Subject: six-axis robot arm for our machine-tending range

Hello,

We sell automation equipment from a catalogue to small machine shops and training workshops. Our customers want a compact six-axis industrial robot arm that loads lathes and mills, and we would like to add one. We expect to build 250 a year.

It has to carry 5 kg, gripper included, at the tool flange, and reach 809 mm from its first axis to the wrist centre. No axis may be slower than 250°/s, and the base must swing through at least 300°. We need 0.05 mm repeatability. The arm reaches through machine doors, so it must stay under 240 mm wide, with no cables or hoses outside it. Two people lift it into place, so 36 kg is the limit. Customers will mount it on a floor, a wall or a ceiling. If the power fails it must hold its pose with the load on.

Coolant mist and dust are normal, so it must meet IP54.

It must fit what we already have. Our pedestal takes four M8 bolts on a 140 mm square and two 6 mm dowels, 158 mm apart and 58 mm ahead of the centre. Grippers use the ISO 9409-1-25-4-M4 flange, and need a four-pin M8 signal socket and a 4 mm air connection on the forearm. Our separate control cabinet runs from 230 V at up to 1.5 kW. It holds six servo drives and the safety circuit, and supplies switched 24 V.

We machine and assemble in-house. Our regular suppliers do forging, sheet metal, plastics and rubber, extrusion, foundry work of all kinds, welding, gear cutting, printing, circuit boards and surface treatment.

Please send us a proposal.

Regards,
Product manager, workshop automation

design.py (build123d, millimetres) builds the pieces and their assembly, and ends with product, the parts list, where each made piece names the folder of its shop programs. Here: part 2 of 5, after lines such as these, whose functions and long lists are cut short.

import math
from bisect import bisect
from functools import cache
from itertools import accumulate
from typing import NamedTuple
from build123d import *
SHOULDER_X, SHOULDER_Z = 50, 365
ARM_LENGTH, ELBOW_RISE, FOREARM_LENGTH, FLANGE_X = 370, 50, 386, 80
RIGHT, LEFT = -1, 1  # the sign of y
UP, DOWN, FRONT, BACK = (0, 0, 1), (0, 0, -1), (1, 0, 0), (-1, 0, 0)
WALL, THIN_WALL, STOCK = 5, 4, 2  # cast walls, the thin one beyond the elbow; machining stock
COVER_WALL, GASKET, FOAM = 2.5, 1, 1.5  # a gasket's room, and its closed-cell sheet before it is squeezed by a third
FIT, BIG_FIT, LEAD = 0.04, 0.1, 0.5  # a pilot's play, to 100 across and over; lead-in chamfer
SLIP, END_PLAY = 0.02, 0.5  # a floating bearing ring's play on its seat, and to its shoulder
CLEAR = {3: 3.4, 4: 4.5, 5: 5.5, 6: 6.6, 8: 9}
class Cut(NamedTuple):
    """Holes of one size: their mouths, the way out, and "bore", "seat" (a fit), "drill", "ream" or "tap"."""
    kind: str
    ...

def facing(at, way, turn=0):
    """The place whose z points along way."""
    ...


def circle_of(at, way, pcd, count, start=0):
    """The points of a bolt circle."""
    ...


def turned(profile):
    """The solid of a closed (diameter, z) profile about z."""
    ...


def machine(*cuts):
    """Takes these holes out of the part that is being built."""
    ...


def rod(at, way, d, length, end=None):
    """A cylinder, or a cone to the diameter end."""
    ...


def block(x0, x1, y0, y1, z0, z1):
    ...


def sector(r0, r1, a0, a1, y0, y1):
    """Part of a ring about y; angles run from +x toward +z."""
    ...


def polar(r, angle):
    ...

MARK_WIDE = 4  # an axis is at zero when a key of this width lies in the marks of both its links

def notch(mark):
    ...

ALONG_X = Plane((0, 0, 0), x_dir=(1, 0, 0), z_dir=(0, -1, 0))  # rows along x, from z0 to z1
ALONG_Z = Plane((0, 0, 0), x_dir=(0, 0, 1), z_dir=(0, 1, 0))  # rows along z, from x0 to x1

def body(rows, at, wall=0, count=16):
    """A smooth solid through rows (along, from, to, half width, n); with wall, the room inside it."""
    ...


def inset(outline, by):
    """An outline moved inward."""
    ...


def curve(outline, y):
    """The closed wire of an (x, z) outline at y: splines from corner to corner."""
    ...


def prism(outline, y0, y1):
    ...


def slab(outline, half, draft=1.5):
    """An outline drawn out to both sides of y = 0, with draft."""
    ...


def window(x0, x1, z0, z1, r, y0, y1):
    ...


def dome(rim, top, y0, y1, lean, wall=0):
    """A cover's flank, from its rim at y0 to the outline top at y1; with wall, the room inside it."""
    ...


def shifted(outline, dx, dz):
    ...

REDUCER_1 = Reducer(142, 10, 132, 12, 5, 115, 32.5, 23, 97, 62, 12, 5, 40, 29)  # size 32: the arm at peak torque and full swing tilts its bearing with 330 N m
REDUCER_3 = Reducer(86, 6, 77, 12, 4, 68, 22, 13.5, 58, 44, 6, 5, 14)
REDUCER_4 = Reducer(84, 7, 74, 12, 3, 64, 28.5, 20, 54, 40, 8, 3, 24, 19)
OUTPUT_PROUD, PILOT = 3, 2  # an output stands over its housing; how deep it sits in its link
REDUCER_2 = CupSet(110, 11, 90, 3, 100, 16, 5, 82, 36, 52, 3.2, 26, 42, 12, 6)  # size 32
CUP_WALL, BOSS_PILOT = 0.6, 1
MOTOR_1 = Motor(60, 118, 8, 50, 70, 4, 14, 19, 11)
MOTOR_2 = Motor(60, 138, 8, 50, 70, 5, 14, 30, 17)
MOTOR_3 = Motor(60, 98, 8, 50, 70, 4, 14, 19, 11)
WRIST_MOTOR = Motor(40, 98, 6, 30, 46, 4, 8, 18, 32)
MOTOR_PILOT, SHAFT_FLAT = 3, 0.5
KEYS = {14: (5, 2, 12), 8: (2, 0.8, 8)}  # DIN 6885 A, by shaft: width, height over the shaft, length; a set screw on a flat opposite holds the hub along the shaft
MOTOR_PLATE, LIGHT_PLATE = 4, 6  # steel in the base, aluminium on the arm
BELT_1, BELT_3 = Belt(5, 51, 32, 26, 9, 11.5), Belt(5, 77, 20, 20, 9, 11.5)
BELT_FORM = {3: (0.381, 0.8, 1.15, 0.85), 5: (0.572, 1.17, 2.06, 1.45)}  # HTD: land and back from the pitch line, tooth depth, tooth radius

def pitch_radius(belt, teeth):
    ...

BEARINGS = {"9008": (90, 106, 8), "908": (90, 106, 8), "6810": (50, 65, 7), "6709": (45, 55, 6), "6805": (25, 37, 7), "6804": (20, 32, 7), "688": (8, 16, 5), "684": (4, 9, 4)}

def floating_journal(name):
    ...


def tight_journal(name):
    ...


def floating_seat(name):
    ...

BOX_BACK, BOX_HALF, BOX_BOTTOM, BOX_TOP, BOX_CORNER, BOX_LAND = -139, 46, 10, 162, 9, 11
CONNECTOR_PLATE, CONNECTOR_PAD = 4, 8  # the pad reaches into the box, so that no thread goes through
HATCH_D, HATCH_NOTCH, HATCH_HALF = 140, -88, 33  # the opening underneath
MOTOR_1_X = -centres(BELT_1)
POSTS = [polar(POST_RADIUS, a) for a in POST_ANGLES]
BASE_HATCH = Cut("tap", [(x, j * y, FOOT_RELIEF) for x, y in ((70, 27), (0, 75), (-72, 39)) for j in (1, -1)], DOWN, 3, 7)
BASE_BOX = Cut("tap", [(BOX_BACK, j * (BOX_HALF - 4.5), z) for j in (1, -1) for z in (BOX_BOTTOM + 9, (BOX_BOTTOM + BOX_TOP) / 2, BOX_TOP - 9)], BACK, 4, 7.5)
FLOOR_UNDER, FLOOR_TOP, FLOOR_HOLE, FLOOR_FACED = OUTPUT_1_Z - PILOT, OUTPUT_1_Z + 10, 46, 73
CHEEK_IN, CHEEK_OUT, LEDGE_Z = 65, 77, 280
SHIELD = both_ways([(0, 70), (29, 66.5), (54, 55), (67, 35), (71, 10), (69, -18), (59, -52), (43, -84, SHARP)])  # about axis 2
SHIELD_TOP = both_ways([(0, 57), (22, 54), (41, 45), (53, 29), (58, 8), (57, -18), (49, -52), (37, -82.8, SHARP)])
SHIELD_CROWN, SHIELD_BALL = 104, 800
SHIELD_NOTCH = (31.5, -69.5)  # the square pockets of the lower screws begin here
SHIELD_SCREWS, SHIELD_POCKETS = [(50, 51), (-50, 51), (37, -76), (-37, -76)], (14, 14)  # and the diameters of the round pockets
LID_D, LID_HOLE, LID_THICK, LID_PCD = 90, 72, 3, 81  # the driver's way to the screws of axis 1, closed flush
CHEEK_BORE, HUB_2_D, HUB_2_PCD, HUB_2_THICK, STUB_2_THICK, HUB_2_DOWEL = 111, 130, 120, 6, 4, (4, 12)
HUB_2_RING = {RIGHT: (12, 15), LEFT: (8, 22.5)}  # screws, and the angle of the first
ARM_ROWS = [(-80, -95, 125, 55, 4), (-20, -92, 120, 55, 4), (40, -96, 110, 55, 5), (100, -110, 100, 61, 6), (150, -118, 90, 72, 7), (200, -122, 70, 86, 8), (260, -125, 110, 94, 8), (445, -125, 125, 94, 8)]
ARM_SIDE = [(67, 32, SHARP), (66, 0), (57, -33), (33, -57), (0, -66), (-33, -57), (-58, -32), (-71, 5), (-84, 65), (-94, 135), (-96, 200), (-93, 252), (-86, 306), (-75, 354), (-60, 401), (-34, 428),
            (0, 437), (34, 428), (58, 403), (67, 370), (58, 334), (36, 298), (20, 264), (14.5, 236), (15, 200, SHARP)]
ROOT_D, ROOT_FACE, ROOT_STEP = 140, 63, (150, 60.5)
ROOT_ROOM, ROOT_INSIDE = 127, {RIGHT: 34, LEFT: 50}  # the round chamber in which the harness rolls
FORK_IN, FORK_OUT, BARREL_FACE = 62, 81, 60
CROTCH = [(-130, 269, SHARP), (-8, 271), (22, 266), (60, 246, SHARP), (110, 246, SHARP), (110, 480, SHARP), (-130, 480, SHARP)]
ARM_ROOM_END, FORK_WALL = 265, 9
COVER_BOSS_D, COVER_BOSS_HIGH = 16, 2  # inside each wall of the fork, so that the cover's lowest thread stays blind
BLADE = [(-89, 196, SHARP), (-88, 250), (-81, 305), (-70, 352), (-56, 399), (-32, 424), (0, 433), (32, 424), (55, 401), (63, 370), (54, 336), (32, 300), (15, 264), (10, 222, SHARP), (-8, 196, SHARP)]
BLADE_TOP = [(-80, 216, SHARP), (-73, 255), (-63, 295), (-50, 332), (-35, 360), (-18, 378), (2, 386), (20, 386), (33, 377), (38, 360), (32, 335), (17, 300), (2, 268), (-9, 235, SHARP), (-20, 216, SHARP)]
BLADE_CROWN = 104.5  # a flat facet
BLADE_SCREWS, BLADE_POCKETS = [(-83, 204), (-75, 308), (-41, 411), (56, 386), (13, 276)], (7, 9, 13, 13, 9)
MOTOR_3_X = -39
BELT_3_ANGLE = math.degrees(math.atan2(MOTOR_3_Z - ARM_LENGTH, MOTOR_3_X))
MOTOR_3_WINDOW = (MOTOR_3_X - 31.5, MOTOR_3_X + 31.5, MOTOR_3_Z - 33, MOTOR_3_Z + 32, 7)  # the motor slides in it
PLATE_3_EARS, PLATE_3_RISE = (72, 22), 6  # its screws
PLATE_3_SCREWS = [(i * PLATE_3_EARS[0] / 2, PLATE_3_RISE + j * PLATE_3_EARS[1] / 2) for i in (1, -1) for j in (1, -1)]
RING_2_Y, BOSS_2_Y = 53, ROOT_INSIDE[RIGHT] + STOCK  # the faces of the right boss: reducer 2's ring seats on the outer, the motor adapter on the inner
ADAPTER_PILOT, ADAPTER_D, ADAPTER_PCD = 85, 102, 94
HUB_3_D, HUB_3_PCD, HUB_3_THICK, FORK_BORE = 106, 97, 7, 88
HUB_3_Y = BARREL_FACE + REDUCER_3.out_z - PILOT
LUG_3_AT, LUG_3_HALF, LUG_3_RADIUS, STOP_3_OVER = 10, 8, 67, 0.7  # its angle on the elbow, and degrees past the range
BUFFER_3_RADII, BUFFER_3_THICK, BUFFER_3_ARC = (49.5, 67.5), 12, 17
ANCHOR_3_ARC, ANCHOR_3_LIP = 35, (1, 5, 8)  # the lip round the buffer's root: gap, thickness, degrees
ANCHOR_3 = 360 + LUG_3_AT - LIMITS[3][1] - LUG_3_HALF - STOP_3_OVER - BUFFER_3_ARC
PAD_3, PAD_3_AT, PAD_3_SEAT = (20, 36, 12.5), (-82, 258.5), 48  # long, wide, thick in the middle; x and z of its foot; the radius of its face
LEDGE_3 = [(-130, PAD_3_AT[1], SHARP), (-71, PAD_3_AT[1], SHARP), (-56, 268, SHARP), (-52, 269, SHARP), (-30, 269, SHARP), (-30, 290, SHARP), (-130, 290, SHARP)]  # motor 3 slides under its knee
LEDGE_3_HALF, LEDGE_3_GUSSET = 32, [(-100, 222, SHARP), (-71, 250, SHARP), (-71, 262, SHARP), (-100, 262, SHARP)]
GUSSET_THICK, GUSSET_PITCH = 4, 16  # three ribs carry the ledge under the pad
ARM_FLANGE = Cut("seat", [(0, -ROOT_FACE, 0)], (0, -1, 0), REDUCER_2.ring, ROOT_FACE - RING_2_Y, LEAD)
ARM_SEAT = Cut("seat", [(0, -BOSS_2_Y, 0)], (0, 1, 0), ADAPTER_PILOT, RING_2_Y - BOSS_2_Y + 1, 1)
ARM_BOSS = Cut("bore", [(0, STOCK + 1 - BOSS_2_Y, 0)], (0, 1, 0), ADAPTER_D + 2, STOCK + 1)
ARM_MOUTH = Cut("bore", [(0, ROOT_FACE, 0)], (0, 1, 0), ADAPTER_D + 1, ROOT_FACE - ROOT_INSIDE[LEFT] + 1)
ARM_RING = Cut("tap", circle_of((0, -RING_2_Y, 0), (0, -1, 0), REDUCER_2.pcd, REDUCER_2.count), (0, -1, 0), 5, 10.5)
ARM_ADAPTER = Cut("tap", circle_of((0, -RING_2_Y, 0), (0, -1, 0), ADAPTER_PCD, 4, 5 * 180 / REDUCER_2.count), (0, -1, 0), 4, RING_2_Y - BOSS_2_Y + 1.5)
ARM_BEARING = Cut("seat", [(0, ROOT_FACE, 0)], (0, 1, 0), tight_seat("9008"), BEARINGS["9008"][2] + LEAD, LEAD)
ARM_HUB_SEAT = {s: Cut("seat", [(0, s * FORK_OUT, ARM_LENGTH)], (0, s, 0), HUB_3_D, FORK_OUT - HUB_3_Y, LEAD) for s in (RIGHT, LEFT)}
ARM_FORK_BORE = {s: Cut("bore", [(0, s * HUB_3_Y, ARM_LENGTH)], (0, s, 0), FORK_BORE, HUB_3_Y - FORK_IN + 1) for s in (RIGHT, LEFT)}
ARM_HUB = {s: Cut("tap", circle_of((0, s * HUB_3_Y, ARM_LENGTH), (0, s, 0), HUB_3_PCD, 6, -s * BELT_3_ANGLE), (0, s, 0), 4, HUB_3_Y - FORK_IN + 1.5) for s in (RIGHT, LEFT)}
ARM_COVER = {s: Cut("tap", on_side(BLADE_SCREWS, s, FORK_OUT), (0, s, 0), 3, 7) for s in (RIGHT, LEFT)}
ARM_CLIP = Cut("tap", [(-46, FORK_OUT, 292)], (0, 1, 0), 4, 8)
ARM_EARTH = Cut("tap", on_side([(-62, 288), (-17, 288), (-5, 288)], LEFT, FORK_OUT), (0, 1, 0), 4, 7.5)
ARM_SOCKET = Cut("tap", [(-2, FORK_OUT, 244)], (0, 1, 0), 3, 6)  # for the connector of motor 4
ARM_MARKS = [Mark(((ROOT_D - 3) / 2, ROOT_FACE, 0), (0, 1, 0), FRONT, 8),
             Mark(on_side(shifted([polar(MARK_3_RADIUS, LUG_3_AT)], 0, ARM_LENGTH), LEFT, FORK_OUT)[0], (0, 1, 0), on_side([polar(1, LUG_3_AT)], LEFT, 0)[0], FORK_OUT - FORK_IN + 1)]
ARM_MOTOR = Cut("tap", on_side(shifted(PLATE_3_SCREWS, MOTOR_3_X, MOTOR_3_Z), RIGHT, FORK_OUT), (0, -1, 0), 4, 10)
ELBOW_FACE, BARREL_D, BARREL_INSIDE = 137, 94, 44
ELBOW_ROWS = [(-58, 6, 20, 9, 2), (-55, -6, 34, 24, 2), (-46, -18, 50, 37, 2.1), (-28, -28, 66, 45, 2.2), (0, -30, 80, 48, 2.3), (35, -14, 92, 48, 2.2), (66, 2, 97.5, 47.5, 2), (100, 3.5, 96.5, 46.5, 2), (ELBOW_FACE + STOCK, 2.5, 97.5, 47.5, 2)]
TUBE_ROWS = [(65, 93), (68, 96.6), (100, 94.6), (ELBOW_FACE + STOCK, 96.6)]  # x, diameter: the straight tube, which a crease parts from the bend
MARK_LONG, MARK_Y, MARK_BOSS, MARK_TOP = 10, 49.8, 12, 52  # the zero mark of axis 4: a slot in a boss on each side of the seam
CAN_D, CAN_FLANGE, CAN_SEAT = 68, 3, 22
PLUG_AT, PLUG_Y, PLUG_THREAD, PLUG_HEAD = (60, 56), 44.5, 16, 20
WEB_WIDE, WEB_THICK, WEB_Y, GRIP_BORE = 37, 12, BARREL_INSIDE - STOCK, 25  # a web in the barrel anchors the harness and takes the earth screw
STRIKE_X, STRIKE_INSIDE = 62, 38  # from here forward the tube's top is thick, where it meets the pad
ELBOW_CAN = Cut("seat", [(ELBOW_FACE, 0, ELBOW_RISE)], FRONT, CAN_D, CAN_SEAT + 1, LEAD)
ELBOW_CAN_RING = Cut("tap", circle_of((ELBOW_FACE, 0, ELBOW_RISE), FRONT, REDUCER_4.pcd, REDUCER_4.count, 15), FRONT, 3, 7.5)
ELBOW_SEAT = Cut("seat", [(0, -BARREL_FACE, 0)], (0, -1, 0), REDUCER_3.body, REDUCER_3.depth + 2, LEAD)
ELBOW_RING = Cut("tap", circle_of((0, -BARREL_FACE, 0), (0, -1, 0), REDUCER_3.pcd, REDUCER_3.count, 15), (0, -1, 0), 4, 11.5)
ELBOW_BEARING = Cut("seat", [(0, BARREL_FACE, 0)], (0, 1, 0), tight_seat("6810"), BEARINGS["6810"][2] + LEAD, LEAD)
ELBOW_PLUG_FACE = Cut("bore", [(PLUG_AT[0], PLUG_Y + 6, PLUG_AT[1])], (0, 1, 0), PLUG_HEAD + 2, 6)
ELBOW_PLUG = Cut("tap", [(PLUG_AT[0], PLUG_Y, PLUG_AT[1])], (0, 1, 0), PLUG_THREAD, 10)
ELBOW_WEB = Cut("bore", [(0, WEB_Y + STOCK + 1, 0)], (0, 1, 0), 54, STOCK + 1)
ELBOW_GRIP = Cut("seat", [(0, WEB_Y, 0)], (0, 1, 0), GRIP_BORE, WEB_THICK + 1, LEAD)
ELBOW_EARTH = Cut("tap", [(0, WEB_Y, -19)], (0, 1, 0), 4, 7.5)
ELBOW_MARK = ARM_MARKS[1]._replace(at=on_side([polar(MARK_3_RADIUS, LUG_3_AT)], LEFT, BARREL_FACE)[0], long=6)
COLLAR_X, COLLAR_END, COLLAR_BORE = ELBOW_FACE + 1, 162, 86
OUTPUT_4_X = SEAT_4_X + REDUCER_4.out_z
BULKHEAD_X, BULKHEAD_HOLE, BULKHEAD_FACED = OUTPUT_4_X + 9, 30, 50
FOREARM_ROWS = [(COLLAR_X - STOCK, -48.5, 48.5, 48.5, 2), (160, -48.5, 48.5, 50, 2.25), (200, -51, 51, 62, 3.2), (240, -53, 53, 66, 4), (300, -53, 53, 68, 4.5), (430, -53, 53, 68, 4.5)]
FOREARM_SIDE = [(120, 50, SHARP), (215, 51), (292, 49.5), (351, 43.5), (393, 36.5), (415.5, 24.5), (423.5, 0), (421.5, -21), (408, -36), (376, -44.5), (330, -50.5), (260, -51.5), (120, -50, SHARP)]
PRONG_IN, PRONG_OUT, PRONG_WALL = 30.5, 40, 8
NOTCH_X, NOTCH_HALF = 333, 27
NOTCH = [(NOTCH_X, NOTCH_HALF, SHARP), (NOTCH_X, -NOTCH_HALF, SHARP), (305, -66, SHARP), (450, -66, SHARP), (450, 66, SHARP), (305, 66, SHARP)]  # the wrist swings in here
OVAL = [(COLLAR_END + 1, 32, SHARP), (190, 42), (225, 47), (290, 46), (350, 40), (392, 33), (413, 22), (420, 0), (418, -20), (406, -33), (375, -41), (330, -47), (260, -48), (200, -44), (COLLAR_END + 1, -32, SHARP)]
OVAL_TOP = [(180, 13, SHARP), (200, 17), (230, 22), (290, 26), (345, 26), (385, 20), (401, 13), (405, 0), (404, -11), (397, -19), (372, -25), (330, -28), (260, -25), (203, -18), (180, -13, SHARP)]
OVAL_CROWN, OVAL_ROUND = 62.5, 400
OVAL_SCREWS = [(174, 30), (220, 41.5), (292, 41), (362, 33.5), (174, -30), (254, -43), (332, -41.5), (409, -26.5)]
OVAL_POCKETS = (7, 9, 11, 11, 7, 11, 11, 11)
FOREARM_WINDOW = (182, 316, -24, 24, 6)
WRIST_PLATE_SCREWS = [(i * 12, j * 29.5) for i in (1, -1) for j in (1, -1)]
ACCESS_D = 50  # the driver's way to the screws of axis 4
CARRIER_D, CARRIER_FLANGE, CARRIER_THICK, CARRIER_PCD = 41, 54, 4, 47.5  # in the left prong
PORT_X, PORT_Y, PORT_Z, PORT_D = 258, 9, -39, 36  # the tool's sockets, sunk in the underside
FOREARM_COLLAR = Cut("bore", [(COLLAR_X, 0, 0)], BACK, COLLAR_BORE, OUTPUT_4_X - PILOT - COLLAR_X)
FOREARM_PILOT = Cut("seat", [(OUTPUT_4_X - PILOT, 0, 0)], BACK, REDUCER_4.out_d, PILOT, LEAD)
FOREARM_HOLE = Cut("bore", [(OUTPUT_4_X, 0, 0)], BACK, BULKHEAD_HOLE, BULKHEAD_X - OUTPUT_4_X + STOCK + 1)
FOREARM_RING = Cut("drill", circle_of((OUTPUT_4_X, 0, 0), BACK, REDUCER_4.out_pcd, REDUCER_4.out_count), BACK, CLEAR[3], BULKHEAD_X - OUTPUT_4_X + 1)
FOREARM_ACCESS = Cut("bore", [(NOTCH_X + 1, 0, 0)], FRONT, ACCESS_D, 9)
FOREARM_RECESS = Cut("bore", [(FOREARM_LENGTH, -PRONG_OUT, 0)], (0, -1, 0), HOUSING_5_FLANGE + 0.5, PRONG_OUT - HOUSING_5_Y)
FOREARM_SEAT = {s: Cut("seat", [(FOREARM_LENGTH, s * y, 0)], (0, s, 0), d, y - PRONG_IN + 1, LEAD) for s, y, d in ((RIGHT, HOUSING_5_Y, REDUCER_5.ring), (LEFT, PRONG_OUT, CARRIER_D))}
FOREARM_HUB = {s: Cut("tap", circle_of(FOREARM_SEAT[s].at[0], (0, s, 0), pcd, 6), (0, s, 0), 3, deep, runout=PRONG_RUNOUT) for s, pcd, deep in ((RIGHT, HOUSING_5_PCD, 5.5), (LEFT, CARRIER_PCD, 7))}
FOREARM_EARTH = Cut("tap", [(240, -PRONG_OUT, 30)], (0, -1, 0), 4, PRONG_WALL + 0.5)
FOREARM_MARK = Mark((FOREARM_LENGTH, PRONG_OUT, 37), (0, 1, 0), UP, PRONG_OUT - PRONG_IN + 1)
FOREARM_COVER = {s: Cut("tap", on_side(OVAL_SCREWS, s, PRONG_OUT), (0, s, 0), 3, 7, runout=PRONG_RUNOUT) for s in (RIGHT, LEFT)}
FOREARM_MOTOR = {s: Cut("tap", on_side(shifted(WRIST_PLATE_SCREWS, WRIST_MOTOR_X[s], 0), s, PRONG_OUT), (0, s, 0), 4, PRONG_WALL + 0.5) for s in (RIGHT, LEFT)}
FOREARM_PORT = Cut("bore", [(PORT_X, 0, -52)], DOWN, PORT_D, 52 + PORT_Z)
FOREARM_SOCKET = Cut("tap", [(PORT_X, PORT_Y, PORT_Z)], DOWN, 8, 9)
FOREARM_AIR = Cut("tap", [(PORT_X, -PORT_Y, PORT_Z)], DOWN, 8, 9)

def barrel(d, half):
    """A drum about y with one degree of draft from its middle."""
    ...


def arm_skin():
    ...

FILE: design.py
@cache
def arm_room():
    with BuildPart() as room:
        add(body(ARM_ROWS, ALONG_Z, WALL, count=22) & slab(inset(ARM_SIDE, WALL), 95))
        add(block(-140, 140, FORK_WALL - FORK_OUT, FORK_OUT - FORK_WALL, -90, ARM_ROOM_END), mode=Mode.INTERSECT)
        add(prism(inset(CROTCH, -THIN_WALL), -FORK_OUT, FORK_OUT), mode=Mode.SUBTRACT)
        add([rod((0, s * ROOT_INSIDE[s], 0), (0, s, 0), ROOT_D - 6, 40) for s in (RIGHT, LEFT)], mode=Mode.SUBTRACT)
        add(rod((0, -ROOT_INSIDE[RIGHT], 0), (0, 1, 0), ROOT_ROOM, sum(ROOT_INSIDE.values())))
        add([rod((0, -30, 0), (0, -1, 0), ADAPTER_PILOT - 2 * STOCK, 65), rod((0, 30, 0), (0, 1, 0), ARM_MOUTH.d - 2 * STOCK, 65)])
        add(rod((0, -RING_2_Y - STOCK, 0), (0, -1, 0), REDUCER_2.ring - 2 * STOCK, 40))
        add(window(*MOTOR_3_WINDOW, -110, 110))
        add([rod(ARM_COVER[s].at[0], (0, -s, 0), COVER_BOSS_D, FORK_WALL + COVER_BOSS_HIGH) for s in (RIGHT, LEFT)], mode=Mode.SUBTRACT)
        add(prism(inset(LEDGE_3, -THIN_WALL), -LEDGE_3_HALF - WALL, LEDGE_3_HALF + WALL), mode=Mode.SUBTRACT)
        with Locations(*[(0, k * GUSSET_PITCH, 0) for k in (-1, 0, 1)]):
            add(prism(LEDGE_3_GUSSET, -GUSSET_THICK / 2, GUSSET_THICK / 2), mode=Mode.SUBTRACT)
    return room.part


def arm_gap():
    (inner, outer), (gap, lip, lap), y = BUFFER_3_RADII, ANCHOR_3_LIP, (FORK_IN - BUFFER_3_THICK, FORK_IN + 1)
    with BuildPart() as between:
        add([prism(CROTCH, -FORK_IN, FORK_IN), prism(LEDGE_3, -LEDGE_3_HALF, LEDGE_3_HALF)])
        with Locations((0, 0, ARM_LENGTH)):
            add([sector(inner, outer + gap + lip, ANCHOR_3 - ANCHOR_3_ARC, ANCHOR_3, *y), sector(outer + gap, outer + gap + lip, ANCHOR_3, ANCHOR_3 + lap, *y)], mode=Mode.SUBTRACT)
        add(rod((0, -110, ARM_LENGTH), (0, 1, 0), FORK_BORE - 2 * STOCK, 220))
    return between.part


def make_upper_arm():
    with BuildPart() as arm:
        add(arm_skin())
        add(arm_gap(), mode=Mode.SUBTRACT)
        add(arm_room(), mode=Mode.SUBTRACT)
        for side in (RIGHT, LEFT):
            add([block(-140, 140, side * FORK_OUT, side * 120, 100, 460), rod((0, side * ROOT_FACE, 0), (0, side, 0), ROOT_D + 10, 5)], mode=Mode.SUBTRACT)
            machine(ARM_HUB_SEAT[side], ARM_FORK_BORE[side], ARM_HUB[side], ARM_COVER[side])
        add([notch(mark) for mark in ARM_MARKS], mode=Mode.SUBTRACT)
        machine(ARM_FLANGE, ARM_BOSS, ARM_SEAT, ARM_RING, ARM_ADAPTER, ARM_MOUTH, ARM_BEARING, ARM_MOTOR, ARM_CLIP, ARM_EARTH, ARM_SOCKET)
    return arm.part


def make_axis_3_buffer():
    with BuildPart() as buffer:
        with BuildSketch(Plane.XZ):
            with Locations((BUFFER_3_RADII[0], 0)):
                Rectangle(BUFFER_3_RADII[1] - BUFFER_3_RADII[0], BUFFER_3_THICK, align=Align.MIN)
        revolve(axis=Axis.Z, revolution_arc=BUFFER_3_ARC)
    return buffer.part


def make_axis_3_pad():
    """Its hollow face looks along +y, and the elbow's tube lies in it along z."""
    long, wide, thick = PAD_3
    with BuildPart() as pad:
        with BuildSketch():
            Rectangle(wide, 2 * thick, align=(Align.CENTER, Align.MIN))
            with Locations((0, thick + PAD_3_SEAT)):
                Circle(PAD_3_SEAT, mode=Mode.SUBTRACT)
        extrude(amount=long)
    return pad.part


# ---------------------------------------------------------------- elbow housing
def stop_lug():
    """It grows out of the bend and stands against the barrel's left end, with draft."""
    def outline(y, grow):
        corners = [(40, -1), (LUG_3_RADIUS + grow, -1), (LUG_3_RADIUS + grow, 1), (40, 1)]
        return Wire.make_polygon([(r, y, i * (r * math.tan(math.radians(LUG_3_HALF)) + grow)) for r, i in corners])
    return Rot(0, -LUG_3_AT, 0) * Solid.make_loft([outline(1, 0.7), outline(BARREL_FACE + STOCK, -0.3)], ruled=True)


def mark_boss(x, z):
    return rod((x, MARK_TOP - 6, z), (0, 1, 0), MARK_BOSS + 2, 6, MARK_BOSS - 1)


@cache
def elbow_skin():
    with BuildPart() as skin:
        add(body(ELBOW_ROWS, ALONG_X, count=20))
        add(facing((0, 0, ELBOW_RISE), FRONT, 90) * turned([(0, TUBE_ROWS[0][0]), *[(d, x) for x, d in TUBE_ROWS], (0, TUBE_ROWS[-1][0])]))
        add(barrel(BARREL_D - 1, BARREL_FACE + STOCK))
        add([stop_lug(), mark_boss(ELBOW_FACE - MARK_BOSS / 2, ELBOW_RISE)])
    return skin.part


@cache
def elbow_room():
    with BuildPart() as room:
        add(body([(x + WALL * max(0, -x / 60), *rest) for x, *rest in ELBOW_ROWS[1:]], ALONG_X, THIN_WALL + 0.5, count=18) & block(-70, ELBOW_FACE - CAN_SEAT, -60, 60, -60, 110))
        add(rod((0, -BARREL_INSIDE, 0), (0, 1, 0), BARREL_D - 2 * THIN_WALL - 1, 2 * BARREL_INSIDE))
        add([rod((0, -30, 0), (0, -1, 0), REDUCER_3.body - 2 * STOCK, 58), rod((0, 30, 0), (0, 1, 0), BEARINGS["6810"][1] - 7, 58)])
        add(rod((ELBOW_FACE - CAN_SEAT - 5, 0, ELBOW_RISE), FRONT, CAN_D - 2 * STOCK, 60))
        add([rod((PLUG_AT[0], PLUG_Y - 7, PLUG_AT[1]), (0, 1, 0), PLUG_HEAD + 8, 15), block(STRIKE_X, ELBOW_FACE, -30, 30, ELBOW_RISE + STRIKE_INSIDE, 110)], mode=Mode.SUBTRACT)
        with BuildSketch(Plane.XZ.offset(-BARREL_INSIDE)):
            Circle(WEB_WIDE / 2)
            Rectangle(WEB_WIDE, BARREL_D / 2, align=(Align.CENTER, Align.MAX))
            Circle(GRIP_BORE / 2 - STOCK, mode=Mode.SUBTRACT)
        extrude(amount=WEB_THICK + STOCK, mode=Mode.SUBTRACT)
    return room.part


def zero_mark():
    with BuildPart() as mark:
        with BuildSketch(Plane.XZ.offset(-MARK_Y)):
            with Locations(((ELBOW_FACE + COLLAR_X) / 2, 0)):
                SlotOverall(2 * MARK_LONG, MARK_WIDE)
        extrude(amount=-8)
    return mark.part


def make_elbow_housing():
    with BuildPart() as elbow:
        add(elbow_skin())
        add(elbow_room(), mode=Mode.SUBTRACT)
        add([block(-70, 70, s * BARREL_FACE, s * 70, -70, 70) for s in (RIGHT, LEFT)] + [block(ELBOW_FACE, ELBOW_FACE + 5, -60, 60, -10, 110)], mode=Mode.SUBTRACT)
        add([Pos(0, 0, ELBOW_RISE) * zero_mark(), notch(ELBOW_MARK)], mode=Mode.SUBTRACT)
        machine(ELBOW_CAN, ELBOW_CAN_RING, ELBOW_SEAT, ELBOW_RING, ELBOW_BEARING, ELBOW_PLUG_FACE, ELBOW_PLUG, ELBOW_WEB, ELBOW_GRIP, ELBOW_EARTH)
    return elbow.part


# ---------------------------------------------------------------- forearm
@cache
def forearm_skin():
    with BuildPart() as skin:
        add([body(FOREARM_ROWS, ALONG_X) & slab(FOREARM_SIDE, 75), mark_boss(COLLAR_X + MARK_BOSS / 2, 0)])
        add([block(COLLAR_END + STOCK, 450, s * (PRONG_OUT + STOCK), s * 80, -70, 70) for s in (RIGHT, LEFT)], mode=Mode.SUBTRACT)
    return skin.part


@cache
def forearm_room():
    with BuildPart() as room:
        add(body(FOREARM_ROWS, ALONG_X, THIN_WALL) & block(BULKHEAD_X + STOCK, NOTCH_X - 6, PRONG_WALL - PRONG_OUT, PRONG_OUT - PRONG_WALL, -60, 60))
        add(slab(inset(FOREARM_SIDE, THIN_WALL), 75), mode=Mode.INTERSECT)
        add(prism(inset(NOTCH, -WALL - 0.5), -50, 50), mode=Mode.SUBTRACT)
        add(rod((PORT_X, 0, PORT_Z + 6), DOWN, PORT_D + 9, 20), mode=Mode.SUBTRACT)
        add(window(*FOREARM_WINDOW, -70, 70))
        add([rod((OUTPUT_4_X - PILOT - STOCK, 0, 0), BACK, COLLAR_BORE - 2 * STOCK, 50), rod((OUTPUT_4_X - 10, 0, 0), FRONT, BULKHEAD_HOLE - 2 * STOCK, 30)])
        add(rod((NOTCH_X - 12, 0, 0), FRONT, ACCESS_D - 2 * STOCK, 12))
    return room.part


def forearm_gap():
    return prism(NOTCH, -PRONG_IN, PRONG_IN) + rod((FOREARM_LENGTH, -70, 0), (0, 1, 0), CARRIER_D - 2 * STOCK, 140)


def make_forearm():
    with BuildPart() as forearm:
        add(forearm_skin())
        add(forearm_gap(), mode=Mode.SUBTRACT)
        add(forearm_room(), mode=Mode.SUBTRACT)
        add([block(COLLAR_END, 450, s * PRONG_OUT, s * 80, -70, 70) for s in (RIGHT, LEFT)] + [block(COLLAR_X - 5, COLLAR_X, -60, 60, -60, 60)], mode=Mode.SUBTRACT)
        add([rod((BULKHEAD_X, 0, 0), FRONT, BULKHEAD_FACED, STOCK + 1), zero_mark(), notch(FOREARM_MARK)], mode=Mode.SUBTRACT)
        machine(FOREARM_COLLAR, FOREARM_PILOT, FOREARM_HOLE, FOREARM_RING, FOREARM_ACCESS, FOREARM_PORT, FOREARM_SOCKET, FOREARM_AIR, FOREARM_RECESS, FOREARM_EARTH)
        for side in (RIGHT, LEFT):
            machine(FOREARM_SEAT[side], FOREARM_HUB[side], FOREARM_COVER[side], FOREARM_MOTOR[side])
    return forearm.part


# ---------------------------------------------------------------- covers, drawn for the left side
SCREW_POCKET, SCREW_FLOOR = 7, 3  # the room that a head needs; a larger pocket grows toward the rim
SCREW_FOOT = 5.6  # under each boss it reaches through the gasket, and sets the squeeze
COVER_FILLET, CORNER_FROM = COVER_WALL / 2, 10  # inside the shoulder and elbow covers, where a wall turns by so many degrees
GATE_PAD, GATE_PROUD = (10, 1.8), 0.2  # where a cover is gated
SHIELD_GATE, BLADE_GATE, OVAL_GATE = (29, min(z for _, z, *_ in SHIELD)), (MOTOR_3_X, BLADE[0][1]), (OVAL[0][0], 0)
DUCT_MOUTH = (21, CHEEK_OUT + GASKET - 1, 88)  # half width, y from and to


def gate_pad(gate, face, way):
    """The flat on a rim where the gate is cut off."""
    wide, high = GATE_PAD
    return Plane((gate[0], face + GASKET, gate[1]), x_dir=(0, 1, 0), z_dir=way).location * block(0, high, -wide / 2, wide / 2, -1.2, GATE_PROUD)


def corners(room, seat):
    """The edges above a cover's rim at which two walls meet at an angle."""
    walls = [(face, face.edges()) for face in room.faces()]
    ways = {e: [face.normal_at(e @ 0.5) for face, edges in walls if e in edges] for e in room.edges() if (e @ 0.5).Y > seat}
    return [e for e, (a, b) in ways.items() if a.get_angle(b) > CORNER_FROM]


def cover_sides(rim, top, face, height, lean, crown, screws, pockets, pads=(), notches=lambda wall: [], blend=0):
    """A cover's outside, from its rim to a crowned face and with a pocket for each screw, the room inside it, and its feet. crown(wall) is the solid under that face; blend rounds the room's corners."""
    seat, edge, wells = face + GASKET, curve(rim, 0), []
    for (x, z), d in zip(screws, pockets):
        screw, nearest = Vertex(x, 0, z).closest_points(edge)
        wells.append((screw + (nearest - screw).normalized() * (d - SCREW_POCKET) / 2, d))
    with BuildPart() as outside:
        add([dome(rim, top, seat, height + 0.5, lean) & crown(0), *pads])
        add([rod((at.X, seat + SCREW_FLOOR, at.Z), (0, 1, 0), d, 30, d + 13) for at, d in wells] + notches(0), mode=Mode.SUBTRACT)
    with BuildPart() as room:
        add(dome(rim, top, seat, height + 0.5, lean, COVER_WALL) & crown(COVER_WALL))
        if blend:
            fillet(corners(room.part, seat), blend)
        add([rod((at.X, face - 2, at.Z), (0, 1, 0), d + 2, 36, d + 17) for at, d in wells] + notches(COVER_WALL), mode=Mode.SUBTRACT)
        if blend:
            fillet(corners(room.part, seat), blend)
    holes = [rod((x, face - 1, z), (0, 1, 0), CLEAR[3], GASKET + SCREW_FLOOR + 1) for x, z in screws]
    return outside.part, [room.part, *holes], [rod((x, face, z), (0, 1, 0), SCREW_FOOT, GASKET + 0.5, SCREW_FOOT + 0.1) for x, z in screws]


def cover(outside, rooms, feet):
    with BuildPart() as shell:
        add([outside, *feet])
        for room in rooms:
            add(room, mode=Mode.SUBTRACT)
    return shell.part


def shield_notches(wall):
    """The square pockets in the lower corners; with wall, the bosses behind them."""
    (x, z), floor = SHIELD_NOTCH, CHEEK_OUT + (GASKET + SCREW_FLOOR) * (not wall)
    return [Solid.make_loft([Wire.make_polygon([(i * (x - grow), y, z + grow), (i * 70, y, z + grow), (i * 70, y, -95), (i * (x - grow), y, -95)]) for y, grow in ((floor, wall), (SHIELD_CROWN + 2, wall + 1.5))], ruled=True) for i in (1, -1)]

def shield_sides():
    outside, rooms, feet = cover_sides(SHIELD, SHIELD_TOP, CHEEK_OUT, SHIELD_CROWN, 0.25, lambda wall: Pos(0, SHIELD_CROWN - SHIELD_BALL, 0) * Solid.make_sphere(SHIELD_BALL - wall), SHIELD_SCREWS, SHIELD_POCKETS, notches=shield_notches, blend=COVER_FILLET)
    half, low, high = DUCT_MOUTH
    ledge = LEDGE_Z - SHOULDER_Z
    mouth = [Wire.make_polygon([(-half - grow, y, ledge - grow), (half + grow, y, ledge - grow), (half + grow, y, ledge + 6), (-half - grow, y, ledge + 6)]) for y, grow in ((low, 0.2), (high, -0.6))]
    return outside, rooms + [Solid.make_loft(mouth, ruled=True)], feet


@cache
def blade_sides():
    return cover_sides(BLADE, BLADE_TOP, FORK_OUT, BLADE_CROWN, 0.45, lambda wall: block(-120, 120, 0, BLADE_CROWN - wall, 150, 460), BLADE_SCREWS, BLADE_POCKETS, [gate_pad(BLADE_GATE, FORK_OUT, DOWN)], blend=COVER_FILLET)


@cache
def oval_sides():
    ridge = Plane((COLLAR_X, OVAL_CROWN - OVAL_ROUND, 0), x_dir=(0, -1, 0), z_dir=FRONT)
    return cover_sides(OVAL, OVAL_TOP, PRONG_OUT, OVAL_CROWN, 0.3, lambda wall: Solid.make_cylinder(OVAL_ROUND - wall, 320, ridge), OVAL_SCREWS, OVAL_POCKETS, [gate_pad(OVAL_GATE, PRONG_OUT, BACK)])


def make_shoulder_cover():
    return cover(*shield_sides())


@cache
def make_left_elbow_cover():
    return cover(*blade_sides())


def make_right_elbow_cover():
    with BuildPart() as blade:
        add(mirror(make_left_elbow_cover(), Plane.XZ, mode=Mode.PRIVATE))
    return blade.part


@cache
def make_left_forearm_cover():
    return cover(*oval_sides())


def make_right_forearm_cover():
    with BuildPart() as oval:
        add(mirror(make_left_forearm_cover(), Plane.XZ, mode=Mode.PRIVATE))
    return oval.part


# ---------------------------------------------------------------- gaskets, drawn at their free thickness
GASKET_BAND, GASKET_EYE, DUCT_FOAM = 4.5, 10.2, 1.6
GATE_RELIEF = (10, 1.4)  # a gasket stands back from its cover's gate


def flat(outline):
    """The face of an (x, z) outline, laid in XY."""
    return Rot(-90, 0, 0) * Face(curve(outline, 0))


def gasket(rim, screws, gate, less=()):
    with BuildPart() as rubber:
        with BuildSketch():
            add(flat(rim))
            add(flat(inset(rim, GASKET_BAND)), mode=Mode.SUBTRACT)
            add([Pos(x, z) * Face(Wire.make_circle(GASKET_EYE / 2)) & flat(inset(rim, 1)) for x, z in screws])
            with Locations(*screws):
                Circle(SCREW_FOOT / 2 + 0.1, mode=Mode.SUBTRACT)
            with Locations(gate):
                Rectangle(*GATE_RELIEF, mode=Mode.SUBTRACT)
            for x, z, d in less:
                with Locations((x, z)):
                    Circle(d / 2, mode=Mode.SUBTRACT)
        extrude(amount=FOAM, dir=UP)
    return rubber.part


def make_shoulder_gasket():
    return gasket(SHIELD, SHIELD_SCREWS, Pos(*SHIELD_GATE))


def make_elbow_gasket():
    return gasket(BLADE, BLADE_SCREWS, Pos(*BLADE_GATE))


def make_forearm_gasket():
    return gasket(OVAL, OVAL_SCREWS, Pos(*OVAL_GATE) * Rot(0, 0, 90), [(FOREARM_LENGTH, 0, FOREARM_RECESS.d)])


def make_duct_gasket():
    """It takes the shoulder gasket's sealing line round the mouth of the cable way."""
    half, _, out = DUCT_MOUTH
    with BuildPart() as rubber:
        with BuildSketch():
            Rectangle(2 * half + 7, out + 3.5 - CHEEK_OUT, align=(Align.CENTER, Align.MIN))
            Rectangle(2 * half, out - CHEEK_OUT, align=(Align.CENTER, Align.MIN), mode=Mode.SUBTRACT)
        extrude(amount=DUCT_FOAM)
    return rubber.part


BOTTOM_PLATE, HATCH_LAP, COUNTERSINK, SHIM_D = 2.5, 10, 6.8, 6
BOX_MIDDLE = (BOX_BOTTOM + BOX_TOP) / 2
BOX_SCREWS = [(y, BOX_MIDDLE - z) for _, y, z in BASE_BOX.at]
INLET_AT, INLET_CUTOUT, INLET_FLANGE, INLET_HOLES = 18, (35, 60, 3), (43, 93), (32, 83)  # heavy connector, housing size 10 B
BOARD_SIZE, BOARD_HOLES, BOARD_AT, BOARD_POST, BOARD_THICK, BOARD_PLUG = (66, 32), (59, 25), -46.5, 8, 1.6, (0, -12)
CELL_WINDOW, CELL_GROOVE, CELL_LID, CELL_LID_THICK, CELL_LID_HOLES = (59, 18, 2.5), 2.5, (70, 35, 3), 2, (46, 28)  # the cell is changed through it; the board shuts off what is live
HOLDER_RIVET = (23.25, 6)  # of the AA cell's holder
BOX_OUTLINE = (2 * BOX_HALF, BOX_TOP - BOX_BOTTOM, BOX_CORNER)
PAD_OUTLINE, PAD_GROOVE, INLET_GROOVE = (67, 127, 5), 5, 3  # the gaskets lie in grooves, and the screws clamp metal on metal
OPENINGS = [(INLET_AT, INLET_CUTOUT, INLET_GROOVE), (BOARD_AT, CELL_WINDOW, CELL_GROOVE)]
PLATE_SCREWS = Cut("drill", [(x, y, 0) for x, y in BOX_SCREWS], DOWN, CLEAR[4], CONNECTOR_PLATE + 1)
PLATE_INLET = Cut("tap", [(i * INLET_HOLES[0] / 2, INLET_AT + j * INLET_HOLES[1] / 2, CONNECTOR_PLATE) for i in (1, -1) for j in (1, -1)], UP, 4, 8)
PLATE_AIR = Cut("tap", [(27.5, -18, CONNECTOR_PLATE)], UP, 8, CONNECTOR_PLATE + CONNECTOR_PAD + 0.5)
PLATE_CELL = Cut("tap", [(i * CELL_LID_HOLES[0] / 2, BOARD_AT + j * CELL_LID_HOLES[1] / 2, CONNECTOR_PLATE) for i in (1, -1) for j in (1, -1)], UP, 3, 7)
PLATE_EARTH = Cut("tap", [(-27, -16, -CONNECTOR_PAD)], DOWN, 4, 7.5)
PLATE_BOARD = Cut("tap", [(i * BOARD_HOLES[0] / 2, BOARD_AT + j * BOARD_HOLES[1] / 2, -CONNECTOR_PAD) for i in (1, -1) for j in (1, -1)], DOWN, 3, 7)
BOTTOM_SCREWS = [(x, y) for x, y, _ in BASE_HATCH.at]
SLIDE = 3  # a motor plate's travel, to tension the belt


def bottom_outline(grow):
    with BuildSketch() as outline:
        Circle(HATCH_D / 2 + grow)
        with Locations((HATCH_NOTCH / 2 - grow / 4, 0)):
            RectangleRounded(-HATCH_NOTCH + grow / 2, 2 * (HATCH_HALF + 1.2 * grow), 9 + grow / 2)
    return outline.sketch


def make_bottom_plate():
    with BuildPart() as plate:
        extrude(bottom_outline(HATCH_LAP), BOTTOM_PLATE)
        with Locations(*[(x, y, BOTTOM_PLATE) for x, y in BOTTOM_SCREWS]):
            CounterSinkHole(CLEAR[3] / 2, COUNTERSINK / 2, counter_sink_angle=90)
    return plate.part


def make_bottom_gasket():
    with BuildPart() as rubber:
        extrude(bottom_outline(HATCH_LAP) - bottom_outline(0), FOAM)
        with Locations(*BOTTOM_SCREWS):
            Hole(SHIM_D / 2)
    return rubber.part


def grown(outline, by):
    """A rounded rectangle (wide, high, radius), larger all round."""
    wide, high, radius = outline
    return wide + 2 * by, high + 2 * by, radius + by


def make_connector_plate():
    with BuildPart() as plate:
        with BuildSketch():
            RectangleRounded(*BOX_OUTLINE)
        extrude(amount=CONNECTOR_PLATE)
        with BuildSketch():
            RectangleRounded(*grown(PAD_OUTLINE, PAD_GROOVE))
        extrude(amount=GASKET, mode=Mode.SUBTRACT)
        with BuildSketch(Plane.XY.offset(-CONNECTOR_PAD)):
            RectangleRounded(*PAD_OUTLINE)
        extrude(amount=CONNECTOR_PAD + GASKET)
        for y, opening, groove in OPENINGS:
            for outline, deep in ((opening, CONNECTOR_PLATE + CONNECTOR_PAD), (grown(opening, groove), GASKET)):
                with BuildSketch(Plane.XY.offset(CONNECTOR_PLATE)):
                    with Locations((0, y)):
                        RectangleRounded(*outline)
                extrude(amount=-deep, mode=Mode.SUBTRACT)
        machine(PLATE_SCREWS, PLATE_INLET, PLATE_AIR, PLATE_CELL, PLATE_EARTH, PLATE_BOARD)
    return plate.part


def groove_gasket(inside, wide):
    with BuildPart() as rubber:
        with BuildSketch():
            RectangleRounded(*grown(inside, wide - 0.1))
            RectangleRounded(*grown(inside, 0.1), mode=Mode.SUBTRACT)
        extrude(amount=FOAM)
    return rubber.part


def make_connector_gasket():
    return groove_gasket(PAD_OUTLINE, PAD_GROOVE)


def make_inlet_gasket():
    return groove_gasket(INLET_CUTOUT, INLET_GROOVE)


def make_battery_gasket():
    return groove_gasket(CELL_WINDOW, CELL_GROOVE)


def make_battery_lid():
    with BuildPart() as lid:
        with BuildSketch():
            RectangleRounded(*CELL_LID)
            with GridLocations(*CELL_LID_HOLES, 2, 2):
                Circle(CLEAR[3] / 2, mode=Mode.SUBTRACT)
        extrude(amount=CELL_LID_THICK)
    return lid.part


def make_battery_board():
    with BuildPart() as board:
        with BuildSketch():
            Rectangle(*BOARD_SIZE)
            with GridLocations(*BOARD_HOLES, 2, 2):
                Circle(1.6, mode=Mode.SUBTRACT)
            with Locations((-HOLDER_RIVET[0], HOLDER_RIVET[1]), (HOLDER_RIVET[0], -HOLDER_RIVET[1])):
                Circle(1.3, mode=Mode.SUBTRACT)
        extrude(amount=BOARD_THICK)
    return board.part


def motor_threads(motor, thick, z=0, way=DOWN):
    return Cut("tap", circle_of((0, 0, z), way, motor.pcd, 4, 45), way, motor.screw, thick + 1)


def motor_plate(outline, thick, motor, slots, screw, slide_angle, *cuts):
    with BuildPart() as plate:
        with BuildSketch():
            add(outline)
            Circle(motor.pilot / 2 + 0.1, mode=Mode.SUBTRACT)
            with Locations(*slots):
                SlotCenterToCenter(SLIDE, CLEAR[screw], slide_angle, mode=Mode.SUBTRACT)
        extrude(amount=thick)
        machine(motor_threads(motor, thick), *cuts)
    return plate.part


TUBE_1, TUBE_4, TUBE_WALL = 27, 17, 1
CLIP_POST, CLIP_POST_AT = 55, (-8, 62)  # the harness hangs from the motor plate
PULL_HOLES, PULL_D = (7, 38), 5  # a spring balance is hooked in them through the box, and draws the belt taut with 90 N
SIGHT_AT, SIGHT = (-10, 34), (20, 20, 4)  # the belt's spans are seen and plucked through these
PLATE_1_CLIP = Cut("tap", [(CLIP_POST_AT[0] - MOTOR_1_X, CLIP_POST_AT[1], 0)], DOWN, 4, MOTOR_PLATE + 1)


def make_axis_1_motor_plate():
    with BuildSketch() as outline:
        with Locations((-MOTOR_1_X, 0)):
            Circle(HATCH_D / 2 - 0.5)
        Rectangle(200, 200, align=(Align.MIN, Align.CENTER), mode=Mode.INTERSECT)
        with Locations((POSTS[0][0] - MOTOR_1_X + 9, 0)):
            Rectangle(200, 200, align=(Align.MIN, Align.CENTER), mode=Mode.SUBTRACT)
        RectangleRounded(MOTOR_1.side + 2, MOTOR_1.side + 2, 8)
        with Locations((TUBE_1 - MOTOR_1_X, 0)):  # open to the front: the motor comes out past the harness
            SlotCenterToCenter(2 * TUBE_1, TUBE_1 + 2 * SLIDE + 2, mode=Mode.SUBTRACT)
        with Locations(*[(PULL_HOLES[0], j * PULL_HOLES[1]) for j in (1, -1)]):
            Circle(PULL_D / 2, mode=Mode.SUBTRACT)
        with Locations(*[(SIGHT_AT[0] - MOTOR_1_X, j * SIGHT_AT[1]) for j in (1, -1)]):
            RectangleRounded(*SIGHT, mode=Mode.SUBTRACT)
    return motor_plate(outline.sketch, MOTOR_PLATE, MOTOR_1, shifted(POSTS, -MOTOR_1_X, 0), 5, 0, PLATE_1_CLIP)


def make_axis_3_motor_plate():
    with BuildSketch() as outline:
        RectangleRounded(MOTOR_3.side, MOTOR_3.side, 7)
        with Locations((0, PLATE_3_RISE)):
            RectangleRounded(PLATE_3_EARS[0] + 11, PLATE_3_EARS[1] + 14, 4)
    return motor_plate(outline.sketch, LIGHT_PLATE, MOTOR_3, PLATE_3_SCREWS, 4, 90)


def make_wrist_motor_plate():
    with BuildSketch() as outline:
        RectangleRounded(WRIST_MOTOR.side + 4, 2 * WRIST_PLATE_SCREWS[0][1] + 10, 5)
    return motor_plate(outline.sketch, LIGHT_PLATE, WRIST_MOTOR, WRIST_PLATE_SCREWS, 4, 0)


class Turned(NamedTuple):
    """Steps of (diameter, up to z) outside and inside, from z = start upward, and O-ring grooves (root, from z, to z)."""
    start: float
    outside: list
    inside: list
    grooves: list = []
    mouth: float = LEAD  # the bore's upper chamfer
    edge: float = LEAD


def contour(piece):
    """The closed (diameter, z) section with its edges broken."""
    def steps(sizes):
        def taper(d, k):
            """A press journal is led into from the slip fit beside it."""
            return float(0 <= k < len(sizes) and 0 < sizes[k][0] - d < 0.1)
        return [p for k, ((d, z), low) in enumerate(zip(sizes, [piece.start] + [z for _, z in sizes])) for p in ((d, low + taper(d, k - 1)), (d, z - taper(d, k + 1)))]
    plain = steps(piece.outside) + steps(piece.inside)[::-1]
    out = []
    for k, (d, z) in enumerate(plain):
        here, before, after = (Vector(p[0] / 2, p[1]) for p in (plain[k], plain[k - 1], plain[(k + 1) % len(plain)]))
        a, b = here - before, after - here
        size = piece.mouth if k == 2 * len(piece.outside) else min(piece.edge, 0.4 * a.length, 0.4 * b.length)
        corners = [here - a.normalized() * size, here + b.normalized() * size] if d and a.cross(b).Z > 0.1 * a.length * b.length else [here]
        out += [(round(2 * c.X, 3), round(c.Y, 3)) for c in corners]
    return out


def lathe_piece(piece, *cuts, less=()):
    with BuildPart() as part:
        with BuildSketch(Plane.XZ):
            Polygon(*[(d / 2, z) for d, z in contour(piece)], align=None)
            for root, low, high in piece.grooves:
                with Locations((root / 2, low)):
                    Rectangle(3, high - low, align=Align.MIN, mode=Mode.SUBTRACT)
        revolve(axis=Axis.Z)
        machine(*cuts)
        for shape in less:
            add(shape, mode=Mode.SUBTRACT)
    return part.part


def through(z, pcd, count, screw, depth, start=0):
    return Cut("drill", circle_of((0, 0, z), UP, pcd, count, start), UP, CLEAR[screw], depth + 0.5)


def flat_on(d, low, high, turn=0):
    return Rot(0, 0, turn) * block(d / 2 - SHAFT_FLAT, d, -d, d, low, high)


def make_key(shaft):
    """As it lies in the -x side of its shaft, about z = 0."""
    wide, proud, long = KEYS[shaft]
    with BuildPart() as key:
        with BuildSketch(Plane.YZ.offset(-shaft / 2 - proud)):
            SlotOverall(long, wide, 90)
        extrude(amount=wide)
    return key.part


def keyseat(shaft, z):
    return Pos(0, 0, z) * make_key(shaft)


def keyway(shaft):
    wide, proud, _ = KEYS[shaft]
    return block(-shaft / 2 - proud - 0.2, 0, -wide / 2, wide / 2, -50, 50)


CORD, GROOVE_DEEP, GROOVE_WIDE = 1.5, 1.2, 2  # O-rings
RING_THICK, GLUE_GAP = 3, 0.2  # a cable tube is bonded to its ring in a jig, true to 0.2 at its far end

TUBE_RING_1 = Turned(-7, [(FLOOR_HOLE - 0.3, 0), (FLOOR_FACED - 2, RING_THICK)], [(TUBE_1 + GLUE_GAP, RING_THICK)])
TUBE_RING_1_HOLES = through(RING_THICK, REDUCER_1.out_pcd, REDUCER_1.out_count, REDUCER_1.out_screw, RING_THICK)
TUBE_RING_4 = Turned(-5, [(BULKHEAD_HOLE - 0.3, 0), (BULKHEAD_FACED - 2, RING_THICK)], [(TUBE_4 + GLUE_GAP, RING_THICK)])
TUBE_RING_4_HOLES = through(RING_THICK, REDUCER_4.out_pcd, REDUCER_4.out_count, 3, RING_THICK)
TUBE_1_LENGTH, TUBE_4_LENGTH = 102, 142

INPUT_1_Z, INPUT_1_D, INPUT_1_PCD = -REDUCER_1.depth - 6, 42, 35.5  # the end of reducer 1's hollow shaft
PULLEY_1_OD = round(2 * (pitch_radius(BELT_1, BELT_1.driven) - BELT_FORM[5][0]), 2)
PULLEY_1_WEB, PULLEY_1_TEETH = 10, -2.5
PULLEY_1 = Turned(-13.5, [(PULLEY_1_OD, PULLEY_1_TEETH), (55, 2.5)], [(INPUT_1_D - 0.5, -PULLEY_1_WEB), (REDUCER_1.bore, 0), (INPUT_1_D, 2.5)], edge=0.3, mouth=0.3)
PULLEY_1_HOLES = through(0, INPUT_1_PCD, 6, 3, PULLEY_1_WEB)

LID = Turned(-7, [(LID_HOLE - 0.1, 0), (LID_D, LID_THICK)], [(LID_HOLE - 10, -1), (0, LID_THICK)], [(LID_HOLE - 2 * GROOVE_DEEP, -5, -5 + GROOVE_WIDE)])
LID_HOLES = through(LID_THICK, LID_PCD, 4, 3, LID_THICK, 45)._replace(lead=(COUNTERSINK - CLEAR[3]) / 2)
LID_JACKS = Cut("tap", circle_of((0, 0, LID_THICK), UP, LID_PCD, 2), UP, 4, LID_THICK + 0.5)  # two screws in these lift it off its O-ring

# Axis 2 runs in two bearings, with a shim between the left one and its shoulder. On the right a nose ring, screwed to the arm with the reducer's ring,
# carries a slim crossed roller bearing round the cup; the hub plate holds that bearing and the cup's boss. Hub plate and stub are steel, and the rings
# that slide on last are bonded to them with retaining compound; heat and two jack screws free each again.
ROLLER_2_Y = CHEEK_OUT + 2
ROLLER_2_END = ROLLER_2_Y + BEARINGS["908"][2]
NOSE_2_Y, NOSE_2_FLANGE, OUTPUT_2_Y, HUB_2_WEB = RING_2_Y + REDUCER_2.thick, 5, RING_2_Y + REDUCER_2.length, 7
NOSE_2 = Turned(0, [(REDUCER_2.ring - 1, NOSE_2_FLANGE), (94.5, ROLLER_2_Y - NOSE_2_Y), (tight_journal("908"), ROLLER_2_END - NOSE_2_Y)], [(REDUCER_2.spigot, REDUCER_2.step + 0.3), (REDUCER_2.cup + 4, ROLLER_2_END - NOSE_2_Y)], edge=0.3, mouth=0.3)
NOSE_2_HOLES = through(NOSE_2_FLANGE, REDUCER_2.pcd, REDUCER_2.count, REDUCER_2.screw, NOSE_2_FLANGE)
NOSE_2_HEADS = Cut("bore", [(x, y, ROLLER_2_Y - NOSE_2_Y) for x, y, _ in NOSE_2_HOLES.at], UP, 9, ROLLER_2_Y - NOSE_2_Y - NOSE_2_FLANGE)
HUB_2_TOP, HUB_2_PLUG_HEAD = OUTPUT_2_Y + HUB_2_WEB - CHEEK_OUT, 25
HUB_2 = Turned(-2, [(CHEEK_BORE - FIT, 0), (HUB_2_D, HUB_2_THICK), (112, HUB_2_TOP - 4), (90, HUB_2_TOP)],
               [(floating_seat("908"), ROLLER_2_END - CHEEK_OUT), (102, OUTPUT_2_Y - BOSS_PILOT - CHEEK_OUT), (REDUCER_2.boss, OUTPUT_2_Y - CHEEK_OUT), (0, HUB_2_TOP)])
HUB_2_CUP = Cut("tap", circle_of((0, 0, HUB_2_TOP), UP, REDUCER_2.boss_pcd, REDUCER_2.boss_count), UP, REDUCER_2.boss_screw, HUB_2_WEB + 0.5)
HUB_2_PLUG = Cut("tap", [(0, 0, HUB_2_TOP)], UP, 20, HUB_2_WEB + 0.5)  # the way to the end screw of motor 2, and for grease
HUB_2_RIM = through(HUB_2_THICK, HUB_2_PCD, HUB_2_RING[RIGHT][0], 4, HUB_2_THICK, HUB_2_RING[RIGHT][1])
HUB_2_JACKS = Cut("tap", circle_of((0, 0, HUB_2_THICK), UP, HUB_2_PCD, 2, 90), UP, 4, HUB_2_THICK + 0.5)
HUB_2_SLOT = HUB_2_DOWEL[0] + FIT  # the pilot centres the plate, one dowel in a radial slot clocks it, and the screws' friction (540 N m) takes the torque
BEARING_2_Y, STUB_2_BORE, STUB_2_MOUTH, STUB_2_SHOULDER = ROOT_FACE - ARM_BEARING.depth, 85, 12, 94
STUB_2 = Turned(BEARING_2_Y - 1 - CHEEK_OUT, [(floating_journal("9008"), ROOT_FACE - LEAD + END_PLAY - CHEEK_OUT), (STUB_2_SHOULDER, -10), (CHEEK_BORE - BIG_FIT, 0), (HUB_2_D, STUB_2_THICK)], [(STUB_2_BORE, STUB_2_THICK)], mouth=STUB_2_MOUTH)
STUB_2_HOLES = through(STUB_2_THICK, HUB_2_PCD, HUB_2_RING[LEFT][0], 4, STUB_2_THICK, HUB_2_RING[LEFT][1])  # its pilot's play lets it settle on the bearing
STUB_2_JACKS = Cut("tap", circle_of((0, 0, STUB_2_THICK), UP, HUB_2_PCD, 2), UP, 4, STUB_2_THICK + 0.5)
STUB_2_GUIDE = Cut("tap", [(*polar(59, 90 + i * 36), STUB_2_THICK) for i in (1, -1)], UP, 3, STUB_2_THICK + 0.5)

# The wave generator is clamped on motor 2's shaft: against its shoulder through the ring that the lip seal runs on, by a washer and an end screw.
# It goes in last, from the left, into the cup and ring that are already fast: the adapter's spigot guides it for 16 mm, the cam meets the cup for 13.5,
# and the motor is turned slowly meanwhile. The motor alone comes out through the stub: the end screw is undone through the hub plate's plug, and key and
# seal ring pass the lip seal. The adapter's skirt is the drum that the harness rolls on.
ADAPTER_THICK, ADAPTER_SEAT, ADAPTER_FLANGE, SEAL, CAM_2_Z, END_WASHER = 14, RING_2_Y - BOSS_2_Y, 4, (20, 52, 7), 2, (18, 5.3, 2)
CAM_2_END, SEAL_RING = MOTOR_2.reach - ADAPTER_THICK + 0.5, (SEAL[0], MOTOR_2.shaft, ADAPTER_THICK - MOTOR_PILOT + CAM_2_Z)
DRUM_Y, DRUM_BORE, DRUM_NOTCH, CLIP_2_RADIUS = 30, 81, 16, 36.5
ADAPTER_TOP, DRUM_END = ADAPTER_SEAT + ADAPTER_FLANGE, RING_2_Y + DRUM_Y
DRUM_NOTCHES = {0: ADAPTER_TOP, -90: DRUM_END - 24}  # angle and floor: for the harness's clip, and for motor 2's lead
ADAPTER = Turned(0.5, [(ADAPTER_PILOT - SLIP, ADAPTER_SEAT), (ADAPTER_D, ADAPTER_TOP), (ADAPTER_PILOT, DRUM_END)], [(SEAL[1], 0.5 + SEAL[2]), (MOTOR_2.pilot, ADAPTER_THICK), (DRUM_BORE, DRUM_END)], [(ADAPTER_PILOT - 2 * GROOVE_DEEP, 9, 9 + GROOVE_WIDE)])
ADAPTER_RIM = Cut("drill", [(x, -z, ADAPTER_SEAT) for x, _, z in ARM_ADAPTER.at], DOWN, CLEAR[4], ADAPTER_FLANGE + 0.5)
ADAPTER_MOTOR = motor_threads(MOTOR_2, ADAPTER_THICK, ADAPTER.start)
ADAPTER_CLIP = Cut("tap", [(CLIP_2_RADIUS, 0, ADAPTER.start)], DOWN, 4, ADAPTER_THICK + 1)

HUB_3 = Turned(0, [(HUB_3_D - BIG_FIT, HUB_3_THICK)], [(REDUCER_3.out_d, PILOT), (REDUCER_3.shaft + 4, HUB_3_THICK)])
HUB_3_HOLES = [through(HUB_3_THICK, HUB_3_PCD, 6, 4, HUB_3_THICK), through(HUB_3_THICK, REDUCER_3.out_pcd, REDUCER_3.out_count, 5, HUB_3_THICK - PILOT, 30)]
BEARING_3_Y, STUB_3_BODY = BARREL_FACE - ELBOW_BEARING.depth, -10.5
STUB_3 = Turned(BEARING_3_Y - 1 - HUB_3_Y, [(floating_journal("6810"), BARREL_FACE - LEAD + END_PLAY - HUB_3_Y), (54, STUB_3_BODY), (FORK_BORE - 1, 0), (HUB_3_D - BIG_FIT, HUB_3_THICK)], [(42, -4), (62, HUB_3_THICK)], mouth=1)
STUB_3_HOLES = through(HUB_3_THICK, HUB_3_PCD, 6, 4, HUB_3_THICK, -BELT_3_ANGLE)

# the axis 4 cartridge; z = 0 is the elbow's front face
STATOR_D, STATOR_BORE, STACK, END_TURN, ROTOR_BORE, STACK_Z = 50, 34, 14, 5, 26, -60
LINER_LONG, LINER_WALL = END_TURN + 2, 1.25  # the stator seats on an insulating ring, which lies between its rear end turns and the can
BEARING_4_Z, CAN_END, CAN_TAIL_D, INPUT_4_END, SOCKET_DEEP = -76, -78, 58, -36, 9
BRAKE_D, BRAKE_LONG, ENCODER_LONG, BRAKE_PCD, LEAD_WAY, SLEEVE_TAIL = 56, 16, 8, 48, (22.5, 5.2), 24
CAN = Turned(CAN_END, [(CAN_TAIL_D, -30), (CAN_D - FIT, 0), (REDUCER_4.flange, CAN_FLANGE)],
             [(floating_seat("6805"), BEARING_4_Z + 7 + END_PLAY), (34, STACK_Z - LINER_LONG), (STATOR_D + FIT, STACK_Z + STACK), (STATOR_D + 2, -26.5), (REDUCER_4.body, CAN_FLANGE)], edge=0.3, mouth=0.3)
CAN_HOLES = through(CAN_FLANGE, REDUCER_4.pcd, REDUCER_4.count, 3, CAN_FLANGE, 15)
CAN_BRAKE = Cut("tap", circle_of((0, 0, CAN_END), DOWN, BRAKE_PCD, 3, -90), DOWN, 3, 7)
CAN_LEAD = Cut("drill", [(0, -LEAD_WAY[0], CAN_END)], DOWN, LEAD_WAY[1], 14)
SLEEVE_END = CAN_END - BRAKE_LONG - ENCODER_LONG
SLEEVE = Turned(SLEEVE_END, [(SLEEVE_TAIL - FIT, BEARING_4_Z - 1), (tight_journal("6805"), BEARING_4_Z + 7), (ROTOR_BORE - FIT, STACK_Z + STACK), (29, INPUT_4_END - 3), (33, INPUT_4_END + SOCKET_DEEP)],
                [(REDUCER_4.bore, INPUT_4_END), (REDUCER_4.shaft, INPUT_4_END + SOCKET_DEEP)], edge=0.3, mouth=0.3)
SLEEVE_SCREWS = [Cut("tap", [(i * 16.5, 0, INPUT_4_END + SOCKET_DEEP / 2)], (i, 0, 0), 4, 6) for i in (1, -1)]
